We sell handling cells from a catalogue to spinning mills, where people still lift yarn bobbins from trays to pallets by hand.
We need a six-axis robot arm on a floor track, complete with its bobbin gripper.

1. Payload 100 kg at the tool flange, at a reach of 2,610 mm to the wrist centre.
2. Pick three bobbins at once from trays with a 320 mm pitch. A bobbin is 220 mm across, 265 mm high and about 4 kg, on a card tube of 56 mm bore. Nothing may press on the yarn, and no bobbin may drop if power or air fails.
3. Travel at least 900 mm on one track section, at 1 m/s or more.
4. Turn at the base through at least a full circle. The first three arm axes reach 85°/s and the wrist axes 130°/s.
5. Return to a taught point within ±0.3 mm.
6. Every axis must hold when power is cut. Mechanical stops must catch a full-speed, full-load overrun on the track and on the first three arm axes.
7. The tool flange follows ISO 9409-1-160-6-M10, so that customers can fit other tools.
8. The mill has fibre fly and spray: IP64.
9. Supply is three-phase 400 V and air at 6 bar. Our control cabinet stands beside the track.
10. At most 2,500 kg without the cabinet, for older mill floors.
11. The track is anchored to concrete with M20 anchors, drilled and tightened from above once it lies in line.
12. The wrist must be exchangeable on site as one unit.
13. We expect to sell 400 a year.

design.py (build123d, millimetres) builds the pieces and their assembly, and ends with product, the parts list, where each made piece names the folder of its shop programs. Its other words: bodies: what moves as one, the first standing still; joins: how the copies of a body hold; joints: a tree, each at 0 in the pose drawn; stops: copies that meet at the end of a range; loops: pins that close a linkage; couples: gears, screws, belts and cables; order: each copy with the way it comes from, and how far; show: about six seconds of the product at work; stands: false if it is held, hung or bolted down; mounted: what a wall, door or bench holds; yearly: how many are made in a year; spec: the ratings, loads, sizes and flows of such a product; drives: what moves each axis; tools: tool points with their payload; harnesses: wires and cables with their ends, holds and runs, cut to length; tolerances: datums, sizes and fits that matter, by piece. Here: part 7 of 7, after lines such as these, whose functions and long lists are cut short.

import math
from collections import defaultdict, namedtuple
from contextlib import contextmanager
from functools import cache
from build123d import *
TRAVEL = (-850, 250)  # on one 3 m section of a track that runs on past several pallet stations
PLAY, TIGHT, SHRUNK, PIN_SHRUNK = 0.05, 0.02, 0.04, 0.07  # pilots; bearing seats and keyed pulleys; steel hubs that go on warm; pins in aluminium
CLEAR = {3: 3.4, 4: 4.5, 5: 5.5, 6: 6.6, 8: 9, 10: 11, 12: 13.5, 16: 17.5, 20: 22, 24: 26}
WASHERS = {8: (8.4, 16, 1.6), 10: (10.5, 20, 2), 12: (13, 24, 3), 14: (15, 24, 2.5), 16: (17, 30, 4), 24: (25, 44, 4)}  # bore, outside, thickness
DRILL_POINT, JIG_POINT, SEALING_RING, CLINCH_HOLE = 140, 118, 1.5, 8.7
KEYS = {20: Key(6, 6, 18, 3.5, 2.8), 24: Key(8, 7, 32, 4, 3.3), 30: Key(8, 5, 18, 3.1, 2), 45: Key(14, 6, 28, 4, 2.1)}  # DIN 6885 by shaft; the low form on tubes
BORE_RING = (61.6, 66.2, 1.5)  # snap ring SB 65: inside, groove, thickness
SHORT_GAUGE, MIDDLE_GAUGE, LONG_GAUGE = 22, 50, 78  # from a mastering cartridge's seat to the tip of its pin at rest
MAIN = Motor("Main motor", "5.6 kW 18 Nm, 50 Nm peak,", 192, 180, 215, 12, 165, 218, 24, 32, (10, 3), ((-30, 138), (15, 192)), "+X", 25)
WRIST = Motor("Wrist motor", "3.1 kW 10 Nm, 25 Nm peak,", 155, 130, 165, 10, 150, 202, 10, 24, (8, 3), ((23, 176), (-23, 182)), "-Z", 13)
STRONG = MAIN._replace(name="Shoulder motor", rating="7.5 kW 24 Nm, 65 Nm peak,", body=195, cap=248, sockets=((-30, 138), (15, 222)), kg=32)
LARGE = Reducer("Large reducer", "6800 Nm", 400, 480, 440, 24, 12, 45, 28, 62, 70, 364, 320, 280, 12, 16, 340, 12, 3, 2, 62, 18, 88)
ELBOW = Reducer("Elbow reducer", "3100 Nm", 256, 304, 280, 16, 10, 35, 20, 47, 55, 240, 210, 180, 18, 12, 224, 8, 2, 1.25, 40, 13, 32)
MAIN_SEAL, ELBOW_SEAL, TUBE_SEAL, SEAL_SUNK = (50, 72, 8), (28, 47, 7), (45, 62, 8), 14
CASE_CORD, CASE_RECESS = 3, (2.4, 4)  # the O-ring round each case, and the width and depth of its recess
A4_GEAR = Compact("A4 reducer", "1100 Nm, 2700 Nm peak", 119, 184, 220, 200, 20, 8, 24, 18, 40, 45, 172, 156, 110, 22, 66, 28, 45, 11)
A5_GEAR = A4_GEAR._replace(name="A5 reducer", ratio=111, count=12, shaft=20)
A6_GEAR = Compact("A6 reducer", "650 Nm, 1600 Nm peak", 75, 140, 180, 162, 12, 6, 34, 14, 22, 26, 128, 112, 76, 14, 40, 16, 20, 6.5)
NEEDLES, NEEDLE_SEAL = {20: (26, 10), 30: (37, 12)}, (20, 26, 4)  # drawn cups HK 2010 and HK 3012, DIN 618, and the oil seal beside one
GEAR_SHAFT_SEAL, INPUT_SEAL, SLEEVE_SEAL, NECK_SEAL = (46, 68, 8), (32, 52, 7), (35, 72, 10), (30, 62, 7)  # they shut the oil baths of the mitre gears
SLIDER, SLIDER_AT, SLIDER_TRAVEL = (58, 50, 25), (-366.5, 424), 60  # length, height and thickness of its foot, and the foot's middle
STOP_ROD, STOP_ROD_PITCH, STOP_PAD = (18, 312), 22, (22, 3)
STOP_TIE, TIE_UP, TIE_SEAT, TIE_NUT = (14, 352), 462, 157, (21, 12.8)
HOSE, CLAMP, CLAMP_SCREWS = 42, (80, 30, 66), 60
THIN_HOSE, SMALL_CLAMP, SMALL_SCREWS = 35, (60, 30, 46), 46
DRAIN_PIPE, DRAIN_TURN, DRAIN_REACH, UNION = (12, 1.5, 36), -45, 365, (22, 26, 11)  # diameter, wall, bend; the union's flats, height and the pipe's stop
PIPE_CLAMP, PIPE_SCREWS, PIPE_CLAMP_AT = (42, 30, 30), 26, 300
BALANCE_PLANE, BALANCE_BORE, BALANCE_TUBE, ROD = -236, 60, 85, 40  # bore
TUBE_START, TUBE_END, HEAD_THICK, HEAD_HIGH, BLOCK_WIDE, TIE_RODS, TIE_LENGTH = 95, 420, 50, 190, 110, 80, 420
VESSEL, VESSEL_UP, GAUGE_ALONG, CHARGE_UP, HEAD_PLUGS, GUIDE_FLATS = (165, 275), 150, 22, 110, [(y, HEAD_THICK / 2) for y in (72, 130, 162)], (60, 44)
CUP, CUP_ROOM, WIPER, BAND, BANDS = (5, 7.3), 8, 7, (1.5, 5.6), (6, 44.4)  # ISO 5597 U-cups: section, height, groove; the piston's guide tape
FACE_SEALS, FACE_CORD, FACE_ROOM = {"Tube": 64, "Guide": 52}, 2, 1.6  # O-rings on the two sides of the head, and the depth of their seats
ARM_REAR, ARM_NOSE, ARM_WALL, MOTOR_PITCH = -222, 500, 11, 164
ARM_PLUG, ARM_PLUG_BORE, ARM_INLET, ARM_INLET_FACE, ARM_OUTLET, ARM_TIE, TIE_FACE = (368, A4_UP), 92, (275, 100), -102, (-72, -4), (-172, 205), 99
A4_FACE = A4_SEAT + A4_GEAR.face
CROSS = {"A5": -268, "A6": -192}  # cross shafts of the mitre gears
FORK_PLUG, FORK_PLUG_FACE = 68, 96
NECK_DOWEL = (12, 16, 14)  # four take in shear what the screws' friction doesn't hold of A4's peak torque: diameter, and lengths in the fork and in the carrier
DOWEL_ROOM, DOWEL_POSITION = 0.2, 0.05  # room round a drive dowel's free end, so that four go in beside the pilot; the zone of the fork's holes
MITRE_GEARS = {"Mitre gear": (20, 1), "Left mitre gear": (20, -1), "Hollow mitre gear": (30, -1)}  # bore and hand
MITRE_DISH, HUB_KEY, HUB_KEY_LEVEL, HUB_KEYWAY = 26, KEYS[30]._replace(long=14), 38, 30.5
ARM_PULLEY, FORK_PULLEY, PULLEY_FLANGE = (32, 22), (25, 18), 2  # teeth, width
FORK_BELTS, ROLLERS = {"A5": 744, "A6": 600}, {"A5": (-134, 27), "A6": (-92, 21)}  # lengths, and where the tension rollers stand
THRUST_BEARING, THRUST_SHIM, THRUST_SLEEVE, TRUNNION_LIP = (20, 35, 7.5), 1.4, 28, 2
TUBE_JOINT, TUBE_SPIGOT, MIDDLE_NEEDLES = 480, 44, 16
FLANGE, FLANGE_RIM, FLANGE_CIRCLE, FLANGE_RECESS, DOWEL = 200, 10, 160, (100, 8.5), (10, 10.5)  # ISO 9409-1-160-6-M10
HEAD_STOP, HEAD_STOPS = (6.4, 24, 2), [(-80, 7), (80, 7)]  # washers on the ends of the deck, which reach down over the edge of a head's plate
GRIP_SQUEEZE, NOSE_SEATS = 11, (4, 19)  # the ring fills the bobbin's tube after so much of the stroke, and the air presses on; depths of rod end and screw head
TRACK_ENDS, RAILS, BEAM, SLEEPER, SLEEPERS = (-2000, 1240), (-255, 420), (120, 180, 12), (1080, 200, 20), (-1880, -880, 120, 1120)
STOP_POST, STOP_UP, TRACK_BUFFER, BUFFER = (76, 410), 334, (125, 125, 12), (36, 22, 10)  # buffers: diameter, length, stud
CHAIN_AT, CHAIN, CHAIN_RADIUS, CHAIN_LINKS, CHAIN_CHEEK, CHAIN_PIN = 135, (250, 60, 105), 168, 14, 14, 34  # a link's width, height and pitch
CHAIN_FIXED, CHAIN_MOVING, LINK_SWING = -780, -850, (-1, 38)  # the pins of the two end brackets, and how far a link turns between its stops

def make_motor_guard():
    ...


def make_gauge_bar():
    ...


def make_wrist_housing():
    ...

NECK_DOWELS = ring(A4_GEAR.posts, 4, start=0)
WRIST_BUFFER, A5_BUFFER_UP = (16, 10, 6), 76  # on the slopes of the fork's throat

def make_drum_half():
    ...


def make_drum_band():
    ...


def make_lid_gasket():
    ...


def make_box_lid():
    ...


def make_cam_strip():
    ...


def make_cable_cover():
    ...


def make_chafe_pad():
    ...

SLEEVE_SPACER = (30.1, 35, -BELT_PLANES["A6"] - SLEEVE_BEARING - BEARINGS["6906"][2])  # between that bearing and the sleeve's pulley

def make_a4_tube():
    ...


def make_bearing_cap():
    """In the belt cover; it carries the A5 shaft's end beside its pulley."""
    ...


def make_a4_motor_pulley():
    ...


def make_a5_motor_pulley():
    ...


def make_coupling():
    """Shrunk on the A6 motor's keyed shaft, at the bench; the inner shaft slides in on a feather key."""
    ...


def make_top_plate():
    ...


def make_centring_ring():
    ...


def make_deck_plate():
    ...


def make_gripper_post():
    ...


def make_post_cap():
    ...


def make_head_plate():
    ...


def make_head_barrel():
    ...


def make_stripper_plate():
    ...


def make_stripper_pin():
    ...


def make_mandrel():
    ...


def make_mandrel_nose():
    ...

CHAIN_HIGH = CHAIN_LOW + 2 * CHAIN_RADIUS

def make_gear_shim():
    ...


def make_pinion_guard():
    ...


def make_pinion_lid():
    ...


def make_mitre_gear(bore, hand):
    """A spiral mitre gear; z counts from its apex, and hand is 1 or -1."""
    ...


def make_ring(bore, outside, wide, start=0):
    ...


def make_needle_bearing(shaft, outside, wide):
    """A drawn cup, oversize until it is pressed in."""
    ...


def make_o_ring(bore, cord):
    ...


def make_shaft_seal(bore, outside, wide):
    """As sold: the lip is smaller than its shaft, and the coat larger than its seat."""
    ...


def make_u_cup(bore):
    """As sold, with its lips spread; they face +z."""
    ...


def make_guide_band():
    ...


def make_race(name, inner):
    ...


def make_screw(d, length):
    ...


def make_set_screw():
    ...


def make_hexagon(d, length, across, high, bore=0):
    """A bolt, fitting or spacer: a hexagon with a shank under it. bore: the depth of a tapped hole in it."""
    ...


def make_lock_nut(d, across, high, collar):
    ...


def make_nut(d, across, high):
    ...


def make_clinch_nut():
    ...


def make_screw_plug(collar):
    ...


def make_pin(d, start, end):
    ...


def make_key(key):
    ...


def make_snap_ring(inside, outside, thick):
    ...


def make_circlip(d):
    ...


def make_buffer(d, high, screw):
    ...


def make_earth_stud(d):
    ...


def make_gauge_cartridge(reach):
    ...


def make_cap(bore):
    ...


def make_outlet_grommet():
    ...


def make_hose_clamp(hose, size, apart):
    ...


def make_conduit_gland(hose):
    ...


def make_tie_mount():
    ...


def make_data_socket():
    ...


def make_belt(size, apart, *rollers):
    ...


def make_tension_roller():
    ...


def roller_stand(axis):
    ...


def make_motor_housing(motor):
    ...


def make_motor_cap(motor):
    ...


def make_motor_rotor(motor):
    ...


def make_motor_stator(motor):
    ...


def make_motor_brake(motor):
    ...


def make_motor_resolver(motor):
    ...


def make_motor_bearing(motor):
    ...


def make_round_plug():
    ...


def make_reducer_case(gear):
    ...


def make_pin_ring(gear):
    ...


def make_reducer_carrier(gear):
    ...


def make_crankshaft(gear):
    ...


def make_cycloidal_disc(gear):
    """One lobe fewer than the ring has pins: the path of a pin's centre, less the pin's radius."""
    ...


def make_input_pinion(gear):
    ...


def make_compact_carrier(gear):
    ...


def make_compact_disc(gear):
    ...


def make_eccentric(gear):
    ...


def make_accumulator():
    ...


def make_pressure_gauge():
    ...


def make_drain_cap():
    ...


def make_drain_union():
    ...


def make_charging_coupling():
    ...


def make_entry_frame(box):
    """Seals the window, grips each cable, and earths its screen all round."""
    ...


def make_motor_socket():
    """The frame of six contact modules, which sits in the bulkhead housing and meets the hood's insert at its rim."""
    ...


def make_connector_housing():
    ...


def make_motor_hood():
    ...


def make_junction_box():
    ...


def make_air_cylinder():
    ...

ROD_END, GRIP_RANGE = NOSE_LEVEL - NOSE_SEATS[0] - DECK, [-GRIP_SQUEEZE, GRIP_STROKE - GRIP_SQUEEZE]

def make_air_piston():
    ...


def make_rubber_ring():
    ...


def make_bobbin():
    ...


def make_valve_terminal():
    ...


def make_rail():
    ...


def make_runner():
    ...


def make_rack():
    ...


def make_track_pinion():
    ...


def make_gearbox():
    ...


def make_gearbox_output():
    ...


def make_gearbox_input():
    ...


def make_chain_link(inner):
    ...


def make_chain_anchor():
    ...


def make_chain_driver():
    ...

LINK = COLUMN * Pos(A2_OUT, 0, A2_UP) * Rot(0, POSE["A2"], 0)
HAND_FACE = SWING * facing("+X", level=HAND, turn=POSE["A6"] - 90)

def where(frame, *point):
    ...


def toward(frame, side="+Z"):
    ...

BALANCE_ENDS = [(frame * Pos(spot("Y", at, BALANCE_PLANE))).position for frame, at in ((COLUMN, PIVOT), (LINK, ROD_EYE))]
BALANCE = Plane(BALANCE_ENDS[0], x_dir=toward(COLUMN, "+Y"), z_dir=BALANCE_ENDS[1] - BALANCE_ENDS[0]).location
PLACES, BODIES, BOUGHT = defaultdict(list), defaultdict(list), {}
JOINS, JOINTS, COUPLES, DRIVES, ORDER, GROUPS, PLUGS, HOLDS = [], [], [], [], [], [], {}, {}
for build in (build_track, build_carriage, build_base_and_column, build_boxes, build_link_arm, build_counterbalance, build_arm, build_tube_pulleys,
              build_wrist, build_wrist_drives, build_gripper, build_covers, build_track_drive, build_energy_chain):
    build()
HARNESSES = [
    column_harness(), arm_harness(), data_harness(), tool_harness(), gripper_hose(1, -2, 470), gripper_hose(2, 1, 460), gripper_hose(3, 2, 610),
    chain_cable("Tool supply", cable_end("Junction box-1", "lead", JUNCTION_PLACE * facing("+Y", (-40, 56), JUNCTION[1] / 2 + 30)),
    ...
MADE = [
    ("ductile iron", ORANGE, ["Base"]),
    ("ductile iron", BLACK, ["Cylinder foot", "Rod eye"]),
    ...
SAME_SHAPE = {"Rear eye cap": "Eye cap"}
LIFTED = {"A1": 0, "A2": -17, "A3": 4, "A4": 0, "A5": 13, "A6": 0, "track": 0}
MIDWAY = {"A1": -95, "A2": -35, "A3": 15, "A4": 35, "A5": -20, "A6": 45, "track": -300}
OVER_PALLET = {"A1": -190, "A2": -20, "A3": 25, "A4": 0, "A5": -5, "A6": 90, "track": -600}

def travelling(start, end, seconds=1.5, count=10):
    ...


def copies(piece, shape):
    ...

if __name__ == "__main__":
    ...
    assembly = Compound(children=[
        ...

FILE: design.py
        *copies("Bearing cap", make_bearing_cap()),  # Bearing cap
        *copies("A4 tube", make_a4_tube()),  # A4 tube
        *copies("Wrist housing", make_wrist_housing()),  # Wrist housing
        *copies("Gauge bar", make_gauge_bar()),  # Gauge bar
        *copies("A4 motor pulley", make_a4_motor_pulley()),  # A4 motor pulley
        *copies("A5 motor pulley", make_a5_motor_pulley()),  # A5 motor pulley
        *copies("Coupling", make_coupling()),  # Coupling
        *copies("Top plate", make_top_plate()),  # Top plate
        *copies("Centring ring", make_centring_ring()),  # Centring ring
        *copies("Deck plate", make_deck_plate()),  # Deck plate
        *copies("Gripper post", make_gripper_post()),  # Gripper post
        *copies("Head plate", make_head_plate()),  # Head plate
        *copies("Head barrel", make_head_barrel()),  # Head barrel
        *copies("Stripper plate", make_stripper_plate()),  # Stripper plate
        *copies("Mandrel", make_mandrel()),  # Mandrel
        *copies("Stripper pin", make_stripper_pin()),  # Stripper pin
        *copies("Mandrel nose", make_mandrel_nose()),  # Mandrel nose
        *copies("Post cap", make_post_cap()),  # Post cap
        *copies("Cable cover", make_cable_cover()),  # Cable cover
        *copies("Chafe pad", make_chafe_pad()),  # Chafe pad
        *copies("Motor guard", make_motor_guard()),  # Motor guard
        *copies("Drum half", make_drum_half()),  # Drum half
        *copies("Drum band", make_drum_band()),  # Drum band
        *copies("Cam strip", make_cam_strip()),  # Cam strip
        *copies("Lid gasket", make_lid_gasket()),  # Lid gasket
        *copies("Box lid", make_box_lid()),  # Box lid
        *copies("Gear shim", make_gear_shim()),  # Gear shim
        *copies("Pinion lid", make_pinion_lid()),  # Pinion lid
        *copies("Pinion guard", make_pinion_guard()),  # Pinion guard
        *copies("Guide rail", make_rail()),  # Guide rail
        *copies("Runner block", make_runner()),  # Runner block
        *copies("Rack", make_rack()),  # Rack
        *copies("Track buffer", make_buffer(*TRACK_BUFFER)),  # Track buffer
        *copies("Clinch nut M6", make_clinch_nut()),  # Clinch nut M6
        *copies("Long gauge cartridge", make_gauge_cartridge(LONG_GAUGE)),  # Long gauge cartridge
        *copies("Spacer M8x110", make_hexagon(8, 12, 13, 110, 16)),  # Spacer M8x110
        *copies("Bolt M8x12", make_hexagon(8, 12, 13, 5.3)),  # Bolt M8x12
        *copies("Dowel 20x40", make_pin(20, 0, 40)),  # Dowel 20x40
        *copies("Hose clamp", make_hose_clamp(HOSE, CLAMP, CLAMP_SCREWS)),  # Hose clamp
        *copies("Small hose clamp", make_hose_clamp(THIN_HOSE, SMALL_CLAMP, SMALL_SCREWS)),  # Small hose clamp
        *copies("Stop rod", make_pin(STOP_ROD[0], -STOP_ROD[1] / 2, STOP_ROD[1] / 2)),  # Stop rod
        *copies("Set screw", make_set_screw()),  # Set screw
        *copies("Stop tie", make_pin(STOP_TIE[0], -STOP_TIE[1] / 2, STOP_TIE[1] / 2)),  # Stop tie
        *copies("Tie nut", make_nut(STOP_TIE[0], *TIE_NUT)),  # Tie nut
        *copies("Washer M14", make_ring(*WASHERS[14])),  # Washer M14
        *copies("Head stop", make_ring(*HEAD_STOP)),  # Head stop
        *copies("Drain union", make_drain_union()),  # Drain union
        *copies("Drain cap", make_drain_cap()),  # Drain cap
        *copies("Pipe clamp", make_hose_clamp(DRAIN_PIPE[0], PIPE_CLAMP, PIPE_SCREWS)),  # Pipe clamp
        *copies("Large reducer O-ring", make_o_ring(LARGE.body, CASE_CORD)),  # Large reducer O-ring
        *copies("Large reducer case", make_reducer_case(LARGE)),  # Large reducer case
        *copies("Large reducer pin ring", make_pin_ring(LARGE)),  # Large reducer pin ring
        *copies("Large reducer main bearing", make_ring(LARGE.carrier, LARGE.bore, LARGE.disc)),  # Large reducer main bearing
        *copies("Large reducer seal", make_ring(LARGE.carrier, LARGE.bore, 10)),  # Large reducer seal
        *copies("Large reducer carrier", make_reducer_carrier(LARGE)),  # Large reducer carrier
        *copies("Large reducer crankshaft", make_crankshaft(LARGE)),  # Large reducer crankshaft
        *copies("Large reducer cycloidal disc", make_cycloidal_disc(LARGE)),  # Large reducer cycloidal disc
        *copies("Small conduit gland", make_conduit_gland(THIN_HOSE)),  # Small conduit gland
        *copies("Washer M24", make_ring(*WASHERS[24])),  # Washer M24
        *copies("Bolt M24x75", make_hexagon(24, 75, 36, 15)),  # Bolt M24x75
        *copies("Shaft seal 50", make_shaft_seal(*MAIN_SEAL)),  # Shaft seal 50
        *copies("Main motor housing", make_motor_housing(MAIN)),  # Main motor housing
        *copies("Main motor cap", make_motor_cap(MAIN)),  # Main motor cap
        *copies("Main motor stator", make_motor_stator(MAIN)),  # Main motor stator
        *copies("Main motor rotor", make_motor_rotor(MAIN)),  # Main motor rotor
        *copies("Main motor brake", make_motor_brake(MAIN)),  # Main motor brake
        *copies("Main motor resolver", make_motor_resolver(MAIN)),  # Main motor resolver
        *copies("Main motor bearing", make_motor_bearing(MAIN)),  # Main motor bearing
        *copies("Shoulder motor housing", make_motor_housing(STRONG)),  # Shoulder motor housing
        *copies("Shoulder motor cap", make_motor_cap(STRONG)),  # Shoulder motor cap
        *copies("Shoulder motor stator", make_motor_stator(STRONG)),  # Shoulder motor stator
        *copies("Shoulder motor rotor", make_motor_rotor(STRONG)),  # Shoulder motor rotor
        *copies("Shoulder motor brake", make_motor_brake(STRONG)),  # Shoulder motor brake
        *copies("Shoulder motor resolver", make_motor_resolver(STRONG)),  # Shoulder motor resolver
        *copies("Shoulder motor bearing", make_motor_bearing(STRONG)),  # Shoulder motor bearing
        *copies("Large reducer pinion", make_input_pinion(LARGE)),  # Large reducer pinion
        *copies("Round plug", make_round_plug()),  # Round plug
        *copies("Taper plug", make_screw_plug(0)),  # Taper plug
        *copies("Nut M6", make_lock_nut(6, 10, 5.2, 7)),  # Nut M6
        *copies("Spacer M6x25", make_hexagon(6, 9, 10, 25, 12)),  # Spacer M6x25
        *copies("Motor entry frame", make_entry_frame("Motor")),  # Motor entry frame
        *copies("Connector housing", make_connector_housing()),  # Connector housing
        *copies("Motor socket", make_motor_socket()),  # Motor socket
        *copies("Motor hood", make_motor_hood()),  # Motor hood
        *copies("Data entry frame", make_entry_frame("Data")),  # Data entry frame
        *copies("Spacer M4x40", make_hexagon(4, 6, 7, 40, 8)),  # Spacer M4x40
        *copies("Data socket", make_data_socket()),  # Data socket
        *copies("Junction box", make_junction_box()),  # Junction box
        *copies("Buffer", make_buffer(*BUFFER)),  # Buffer
        *copies("Washer M10", make_ring(*WASHERS[10])),  # Washer M10
        *copies("Washer M16", make_ring(*WASHERS[16])),  # Washer M16
        *copies("Sealing ring 18", make_ring(18.2, 22, SEALING_RING)),  # Sealing ring 18
        *copies("Oil plug", make_screw_plug(4)),  # Oil plug
        *copies("Bearing 22208 inner", make_race("22208", True)),  # Bearing 22208 inner
        *copies("Bearing 22208 outer", make_race("22208", False)),  # Bearing 22208 outer
        *copies("Piston seal", make_u_cup(BALANCE_BORE - 2 * CUP[0])),  # Piston seal
        *copies("Guide band", make_guide_band()),  # Guide band
        *copies("Tube seal", make_o_ring(FACE_SEALS["Tube"], FACE_CORD)),  # Tube seal
        *copies("Guide seal", make_o_ring(FACE_SEALS["Guide"], FACE_CORD)),  # Guide seal
        *copies("Rod seal", make_u_cup(ROD)),  # Rod seal
        *copies("Rod wiper", make_shaft_seal(ROD, ROD + 2 * CUP[0], WIPER)),  # Rod wiper
        *copies("Tie rod", make_pin(12, 0, TIE_LENGTH)),  # Tie rod
        *copies("Nut M12", make_lock_nut(12, 18, 10.8, 14.4)),  # Nut M12
        *copies("Sealing ring 22", make_ring(22.2, 27, SEALING_RING)),  # Sealing ring 22
        *copies("Accumulator", make_accumulator()),  # Accumulator
        *copies("Sealing ring 14", make_ring(14.2, 18, SEALING_RING)),  # Sealing ring 14
        *copies("Pressure gauge", make_pressure_gauge()),  # Pressure gauge
        *copies("Charging coupling", make_charging_coupling()),  # Charging coupling
        *copies("Bolt M12x20", make_hexagon(12, 20, 18, 7.5)),  # Bolt M12x20
        *copies("Shaft seal 28", make_shaft_seal(*ELBOW_SEAL)),  # Shaft seal 28
        *copies("Elbow reducer O-ring", make_o_ring(ELBOW.body, CASE_CORD)),  # Elbow reducer O-ring
        *copies("Elbow reducer case", make_reducer_case(ELBOW)),  # Elbow reducer case
        *copies("Elbow reducer pin ring", make_pin_ring(ELBOW)),  # Elbow reducer pin ring
        *copies("Elbow reducer main bearing", make_ring(ELBOW.carrier, ELBOW.bore, ELBOW.disc)),  # Elbow reducer main bearing
        *copies("Elbow reducer seal", make_ring(ELBOW.carrier, ELBOW.bore, 10)),  # Elbow reducer seal
        *copies("Elbow reducer carrier", make_reducer_carrier(ELBOW)),  # Elbow reducer carrier
        *copies("Elbow reducer crankshaft", make_crankshaft(ELBOW)),  # Elbow reducer crankshaft
        *copies("Elbow reducer cycloidal disc", make_cycloidal_disc(ELBOW)),  # Elbow reducer cycloidal disc
        *copies("Conduit gland", make_conduit_gland(HOSE)),  # Conduit gland
        *copies("Washer M12", make_ring(*WASHERS[12])),  # Washer M12
        *copies("Elbow reducer pinion", make_input_pinion(ELBOW)),  # Elbow reducer pinion
        *copies("Tie mount", make_tie_mount()),  # Tie mount
        *copies("Blue hose clamp", make_hose_clamp(HOSE, CLAMP, CLAMP_SCREWS)),  # Blue hose clamp
        *copies("Bearing 6012 inner", make_race("6012", True)),  # Bearing 6012 inner
        *copies("Bearing 6012 outer", make_race("6012", False)),  # Bearing 6012 outer
        *copies("Bearing 6810 inner", make_race("6810", True)),  # Bearing 6810 inner
        *copies("Bearing 6810 outer", make_race("6810", False)),  # Bearing 6810 outer
        *copies("Circlip 50", make_circlip(50)),  # Circlip 50
        *copies("Circlip 60", make_circlip(60)),  # Circlip 60
        *copies("Snap ring 65", make_snap_ring(*BORE_RING)),  # Snap ring 65
        *copies("Thrust bearing", make_ring(THRUST_BEARING[0] + 2 * PLAY, *THRUST_BEARING[1:])),  # Thrust bearing
        *copies("Thrust sleeve", make_ring(THRUST_BEARING[0] + 2 * PLAY, 28, THRUST_SLEEVE)),  # Thrust sleeve
        *copies("Thrust shim", make_ring(THRUST_BEARING[0] + 2 * PLAY, 28, THRUST_SHIM)),  # Thrust shim
        *copies("Key 6x6x18", make_key(KEYS[20])),  # Key 6x6x18
        *copies("Left mitre gear", make_mitre_gear(*MITRE_GEARS["Left mitre gear"])),  # Left mitre gear
        *copies("Bearing 6004 inner", make_race("6004", True)),  # Bearing 6004 inner
        *copies("Bearing 6004 outer", make_race("6004", False)),  # Bearing 6004 outer
        *copies("Needle bearing 20", make_needle_bearing(20, *NEEDLES[20])),  # Needle bearing 20
        *copies("Middle needle bearing", make_needle_bearing(20, NEEDLES[20][0], MIDDLE_NEEDLES)),  # Middle needle bearing
        *copies("Shaft seal 20", make_shaft_seal(*NEEDLE_SEAL)),  # Shaft seal 20
        *copies("Bearing 6306 inner", make_race("6306", True)),  # Bearing 6306 inner
        *copies("Bearing 6306 outer", make_race("6306", False)),  # Bearing 6306 outer
        *copies("Key 8x5x18", make_key(KEYS[30])),  # Key 8x5x18
        *copies("Key 8x5x14", make_key(HUB_KEY)),  # Key 8x5x14
        *copies("Hollow mitre gear", make_mitre_gear(*MITRE_GEARS["Hollow mitre gear"])),  # Hollow mitre gear
        *copies("Bearing 6008 inner", make_race("6008", True)),  # Bearing 6008 inner
        *copies("Bearing 6008 outer", make_race("6008", False)),  # Bearing 6008 outer
        *copies("Mitre gear", make_mitre_gear(*MITRE_GEARS["Mitre gear"])),  # Mitre gear
        *copies("Shaft seal 46", make_shaft_seal(*GEAR_SHAFT_SEAL)),  # Shaft seal 46
        *copies("Bearing 6205 inner", make_race("6205", True)),  # Bearing 6205 inner
        *copies("Bearing 6205 outer", make_race("6205", False)),  # Bearing 6205 outer
        *copies("Shaft seal 32", make_shaft_seal(*INPUT_SEAL)),  # Shaft seal 32
        *copies("Wrist buffer", make_buffer(*WRIST_BUFFER)),  # Wrist buffer
        *copies("A6 reducer eccentric", make_eccentric(A6_GEAR)),  # A6 reducer eccentric
        *copies("A6 reducer carrier", make_compact_carrier(A6_GEAR)),  # A6 reducer carrier
        *copies("A6 reducer case", make_reducer_case(A6_GEAR)),  # A6 reducer case
        *copies("A6 reducer bearing", make_ring(A6_GEAR.carrier, A6_GEAR.bore, 16)),  # A6 reducer bearing
        *copies("A6 reducer seal", make_ring(A6_GEAR.carrier, A6_GEAR.bore, 7)),  # A6 reducer seal
        *copies("A6 reducer disc", make_compact_disc(A6_GEAR)),  # A6 reducer disc
        *copies("Dowel 10x20", make_pin(10, 0, 20)),  # Dowel 10x20
        *copies("A5 reducer eccentric", make_eccentric(A5_GEAR)),  # A5 reducer eccentric
        *copies("A5 reducer carrier", make_compact_carrier(A5_GEAR)),  # A5 reducer carrier
        *copies("A5 reducer case", make_reducer_case(A5_GEAR)),  # A5 reducer case
        *copies("A5 reducer bearing", make_ring(A5_GEAR.carrier, A5_GEAR.bore, 16)),  # A5 reducer bearing
        *copies("A5 reducer seal", make_ring(A5_GEAR.carrier, A5_GEAR.bore, 7)),  # A5 reducer seal
        *copies("A5 reducer disc", make_compact_disc(A5_GEAR)),  # A5 reducer disc
        *copies("A5 reducer shield", make_ring(A5_GEAR.hub - 10, A5_GEAR.body - 1, 0.8)),  # A5 reducer shield
        *copies("Bearing 6915 inner", make_race("6915", True)),  # Bearing 6915 inner
        *copies("Bearing 6915 outer", make_race("6915", False)),  # Bearing 6915 outer
        *copies("Circlip 20", make_circlip(20)),  # Circlip 20
        *copies("Circlip 30", make_circlip(30)),  # Circlip 30
        *copies("Pulley spacer", make_ring(*SLEEVE_SPACER)),  # Pulley spacer
        *copies("Shaft seal 35", make_shaft_seal(*SLEEVE_SEAL)),  # Shaft seal 35
        *copies("Bearing 6906 inner", make_race("6906", True)),  # Bearing 6906 inner
        *copies("Bearing 6906 outer", make_race("6906", False)),  # Bearing 6906 outer
        *copies("A6 fork belt", make_belt(FORK_PULLEY, CROSS["A6"], ROLLERS["A6"])),  # A6 fork belt
        *copies("A6 roller spacer", make_ring(CLEAR[6], 16, roller_stand("A6"))),  # A6 roller spacer
        *copies("Tension roller", make_tension_roller()),  # Tension roller
        *copies("A5 fork belt", make_belt(FORK_PULLEY, CROSS["A5"], ROLLERS["A5"])),  # A5 fork belt
        *copies("A5 roller spacer", make_ring(CLEAR[6], 16, roller_stand("A5"))),  # A5 roller spacer
        *copies("Bearing 6904 inner", make_race("6904", True)),  # Bearing 6904 inner
        *copies("Bearing 6904 outer", make_race("6904", False)),  # Bearing 6904 outer
        *copies("Fork plug", make_cap(FORK_PLUG)),  # Fork plug
        *copies("Dowel 12x30", make_pin(12, 0, 30)),  # Dowel 12x30
        *copies("A4 reducer eccentric", make_eccentric(A4_GEAR)),  # A4 reducer eccentric
        *copies("A4 reducer carrier", make_compact_carrier(A4_GEAR)),  # A4 reducer carrier
        *copies("A4 reducer case", make_reducer_case(A4_GEAR)),  # A4 reducer case
        *copies("A4 reducer bearing", make_ring(A4_GEAR.carrier, A4_GEAR.bore, 16)),  # A4 reducer bearing
        *copies("A4 reducer seal", make_ring(A4_GEAR.carrier, A4_GEAR.bore, 7)),  # A4 reducer seal
        *copies("A4 reducer disc", make_compact_disc(A4_GEAR)),  # A4 reducer disc
        *copies("Needle bearing 30", make_needle_bearing(30, *NEEDLES[30])),  # Needle bearing 30
        *copies("Circlip 45", make_circlip(45)),  # Circlip 45
        *copies("Key 14x6x28", make_key(KEYS[45])),  # Key 14x6x28
        *copies("Shaft seal 30", make_shaft_seal(*NECK_SEAL)),  # Shaft seal 30
        *copies("Shaft seal 45", make_shaft_seal(*TUBE_SEAL)),  # Shaft seal 45
        *copies("Gauge cartridge", make_gauge_cartridge(SHORT_GAUGE)),  # Gauge cartridge
        *copies("Wrist motor housing", make_motor_housing(WRIST)),  # Wrist motor housing
        *copies("Wrist motor cap", make_motor_cap(WRIST)),  # Wrist motor cap
        *copies("Wrist motor stator", make_motor_stator(WRIST)),  # Wrist motor stator
        *copies("Wrist motor rotor", make_motor_rotor(WRIST)),  # Wrist motor rotor
        *copies("Wrist motor brake", make_motor_brake(WRIST)),  # Wrist motor brake
        *copies("Wrist motor resolver", make_motor_resolver(WRIST)),  # Wrist motor resolver
        *copies("Wrist motor bearing", make_motor_bearing(WRIST)),  # Wrist motor bearing
        *copies("Arm belt", make_belt(ARM_PULLEY, MOTOR_PITCH)),  # Arm belt
        *copies("Washer M8", make_ring(*WASHERS[8])),  # Washer M8
        *copies("Outlet grommet", make_outlet_grommet()),  # Outlet grommet
        *copies("Arm plug", make_cap(ARM_PLUG_BORE)),  # Arm plug
        *copies("Spacer M8x75", make_hexagon(8, 12, 13, 75, 16)),  # Spacer M8x75
        *copies("Valve terminal", make_valve_terminal()),  # Valve terminal
        *copies("Air cylinder", make_air_cylinder()),  # Air cylinder
        *copies("Air piston", make_air_piston()),  # Air piston
        *copies("Rubber ring", make_rubber_ring()),  # Rubber ring
        *copies("Middle gauge cartridge", make_gauge_cartridge(MIDDLE_GAUGE)),  # Middle gauge cartridge
        *copies("Bobbin", make_bobbin()),  # Bobbin
        *copies("Dowel 16x40", make_pin(16, 0, 40)),  # Dowel 16x40
        *copies("Gearbox input", make_gearbox_input()),  # Gearbox input
        *copies("Gearbox output", make_gearbox_output()),  # Gearbox output
        *copies("Gearbox housing", make_gearbox()),  # Gearbox housing
        *copies("Track pinion", make_track_pinion()),  # Track pinion
        *copies("Earth stud", make_earth_stud(8)),  # Earth stud
        *copies("Small earth stud", make_earth_stud(6)),  # Small earth stud
        *copies("Chain anchor", make_chain_anchor()),  # Chain anchor
        *copies("Energy chain", make_chain_link(False)),  # Energy chain
        *copies("Inner chain link", make_chain_link(True)),  # Inner chain link
        *copies("Chain driver", make_chain_driver()),  # Chain driver
        *copies("Screw M3x8", make_screw(3, 8)),  # Screw M3x8
        *copies("Screw M4x8", make_screw(4, 8)),  # Screw M4x8
        *copies("Screw M4x10", make_screw(4, 10)),  # Screw M4x10
        *copies("Screw M4x12", make_screw(4, 12)),  # Screw M4x12
        *copies("Screw M5x10", make_screw(5, 10)),  # Screw M5x10
        *copies("Screw M5x12", make_screw(5, 12)),  # Screw M5x12
        *copies("Screw M5x16", make_screw(5, 16)),  # Screw M5x16
        *copies("Screw M5x20", make_screw(5, 20)),  # Screw M5x20
        *copies("Screw M5x35", make_screw(5, 35)),  # Screw M5x35
        *copies("Screw M6x10", make_screw(6, 10)),  # Screw M6x10
        *copies("Screw M6x12", make_screw(6, 12)),  # Screw M6x12
        *copies("Screw M6x16", make_screw(6, 16)),  # Screw M6x16
        *copies("Screw M6x20", make_screw(6, 20)),  # Screw M6x20
        *copies("Screw M6x25", make_screw(6, 25)),  # Screw M6x25
        *copies("Screw M6x30", make_screw(6, 30)),  # Screw M6x30
        *copies("Screw M6x40", make_screw(6, 40)),  # Screw M6x40
        *copies("Screw M6x55", make_screw(6, 55)),  # Screw M6x55
        *copies("Screw M6x75", make_screw(6, 75)),  # Screw M6x75
        *copies("Screw M6x80", make_screw(6, 80)),  # Screw M6x80
        *copies("Screw M6x90", make_screw(6, 90)),  # Screw M6x90
        *copies("Screw M6x100", make_screw(6, 100)),  # Screw M6x100
        *copies("Screw M6x120", make_screw(6, 120)),  # Screw M6x120
        *copies("Screw M8x16", make_screw(8, 16)),  # Screw M8x16
        *copies("Screw M8x20", make_screw(8, 20)),  # Screw M8x20
        *copies("Screw M8x25", make_screw(8, 25)),  # Screw M8x25
        *copies("Screw M8x35", make_screw(8, 35)),  # Screw M8x35
        *copies("Screw M8x110", make_screw(8, 110)),  # Screw M8x110
        *copies("Screw M8x140", make_screw(8, 140)),  # Screw M8x140
        *copies("Screw M8x160", make_screw(8, 160)),  # Screw M8x160
        *copies("Screw M10x30", make_screw(10, 30)),  # Screw M10x30
        *copies("Screw M10x35", make_screw(10, 35)),  # Screw M10x35
        *copies("Screw M10x40", make_screw(10, 40)),  # Screw M10x40
        *copies("Screw M10x55", make_screw(10, 55)),  # Screw M10x55
        *copies("Screw M10x60", make_screw(10, 60)),  # Screw M10x60
        *copies("Screw M10x70", make_screw(10, 70)),  # Screw M10x70
        *copies("Screw M10x85", make_screw(10, 85)),  # Screw M10x85
        *copies("Screw M12x25", make_screw(12, 25)),  # Screw M12x25
        *copies("Screw M12x30", make_screw(12, 30)),  # Screw M12x30
        *copies("Screw M12x35", make_screw(12, 35)),  # Screw M12x35
        *copies("Screw M12x40", make_screw(12, 40)),  # Screw M12x40
        *copies("Screw M12x50", make_screw(12, 50)),  # Screw M12x50
        *copies("Screw M12x55", make_screw(12, 55)),  # Screw M12x55
        *copies("Screw M12x90", make_screw(12, 90)),  # Screw M12x90
        *copies("Screw M12x150", make_screw(12, 150)),  # Screw M12x150
        *copies("Screw M16x50", make_screw(16, 50)),  # Screw M16x50
        *copies("Screw M16x65", make_screw(16, 65)),  # Screw M16x65
    ])

product = {
    "name": "Six-axis industrial robot with bobbin gripper, on a floor track",
    "yearly": 400,
    "pieces": {**{name: {"folder": SAME_SHAPE.get(name, name).lower().replace(" ", "_"), "material": material, "finish": finish}
                  for material, finish, names in MADE for name in names}, **BOUGHT},
    "bodies": dict(BODIES),
    "joins": JOINS,
    "joints": JOINTS,
    "couples": COUPLES,
    "loops": [{"between": ["piston rod", "link arm"], "at": list(BALANCE_ENDS[1]), "axis": toward(LINK, "+Y")},
              {"between": [f"chain link {CHAIN_LINKS}", "carriage"], "at": [CHAIN_AT, CHAIN_MOVING, CHAIN_HIGH], "axis": [1, 0, 0]}],
    "stops": [*({"joint": "trailing stop", "at": end, "between": ["Trailing stop-1", f"Stop pad-{k}"]} for k, end in enumerate((-SLIDER_TRAVEL, SLIDER_TRAVEL), 1)),
              *({"joint": "track", "at": end, "between": [f"Frame end-{k}", f"Track buffer-{k}"]} for k, end in enumerate(TRAVEL, 1)),
              *({"joint": f"grip {k}", "at": end, "between": [f"Air piston-{k}", f"Air cylinder-{k}"]} for k in (1, 2, 3) for end in GRIP_RANGE)],
    "drives": DRIVES,  # motors alone; the counterbalance takes up to 4600 Nm more at A2
    "tools": [{"on": "Tool flange-1", "at": where(HAND_FACE), "payload_kg": 100}],  # the flange's rating, of which the gripper drawn is a part
    # The cabinet is left out. It takes 3 x 400 V, 7.3 kVA, and its stop circuit cuts the servo amplifiers and the brakes' supply.
    # Amplifiers A1 and A3, 400 V, 12 A (34 A peak), A2, 15 A (42 A peak), and A4 to A6, 7 A (18 A peak):
    # Motor supply, motor box, then Column (A1, A2) and Arm (A3 to A6).
    # Each amplifier is fused, limits its motor's current, and trips on that motor's thermistor.
    # Brake output, 24 V, 6 A: 0.9 A to each brake, on two cores of its motor's cable. Each motor cable carries the earth,
    # and Earth, 16 mm2, bonds the carriage and the robot's foot to the cabinet. Track earth, 16 mm2, bonds the track, and Trough earth its trough.
    # The 19th core of each Motor supply cable goes to the connector frame's earth contact, and Box earth from there to the motor box.
    # Board supply, 24 V, 0.3 A, fused on the board, and RS-422: Data supply and Data socket to J7. Resolvers and thermistors: Column and Arm to J1 to J6.
    # Seventh amplifier, 12 A (34 A peak), with its own brake output and resolver input: Track power and Track resolver.
    # Valve outputs and pressure inputs, 24 V, 0.25 A, and air at 6 bar: Tool supply, junction box, Tool, valve terminal, Gripper hose 1 to 3.
    "harnesses": HARNESSES,
    "order": ORDER,
    # The fork's dowel holes are reamed in one set-up with its pilot
    "tolerances": {"Wrist fork": {"datums": [[A4_FACE, A4_GEAR.carrier / 2 - 5, 0], [A4_FACE - 2, A4_GEAR.carrier / 2, 0]],
                                  "features": [{"at": [A4_FACE + NECK_DOWEL[1] / 2, *p], "size": "H7", "position": DOWEL_POSITION} for p in NECK_DOWELS]}},
    "show": [{"move": LIFTED, "seconds": 1}, *travelling(LIFTED, MIDWAY), *travelling(MIDWAY, OVER_PALLET),
             {"move": {"A2": -2, "A3": 22, "A5": -20}, "seconds": 0.9},
             {"move": {f"grip {k}": -GRIP_SQUEEZE for k in (1, 2, 3)}, "seconds": 0.4},
             {"move": {f"grip {k}": 0 for k in (1, 2, 3)}, "seconds": 0.4},
             {"move": {"A2": -20, "A3": 25, "A5": -5}, "seconds": 0.8}],
    # Mass: the robot's 990 kg, and an estimated 60 kg of gripper and 950 kg of track and carriage
    "spec": {"grams": 2000000, "volts": 400, "watts": 7300, "ip": 64, "mates": [["Tool flange-1", f"PCD {FLANGE_CIRCLE}"]],
             "loads": [{"on": "Tool flange-1", "newtons": 1000, "way": [0, 0, -1], "at": where(HAND_FACE)}, {"in": "Cylinder tube-1", "bar": 170}],
             "flows": [{"of": "oil", "bar": 170, "in": where(BALANCE, 0, (ROD + BALANCE_BORE) / 4, TUBE_END - 20), "out": where(BALANCE, 0, VESSEL_UP, TUBE_END)}]},
    "stands": False,
    "mounted": [f"Sleeper-{k}" for k in range(1, len(SLEEPERS) + 1)],  # each on four M20 floor anchors
}
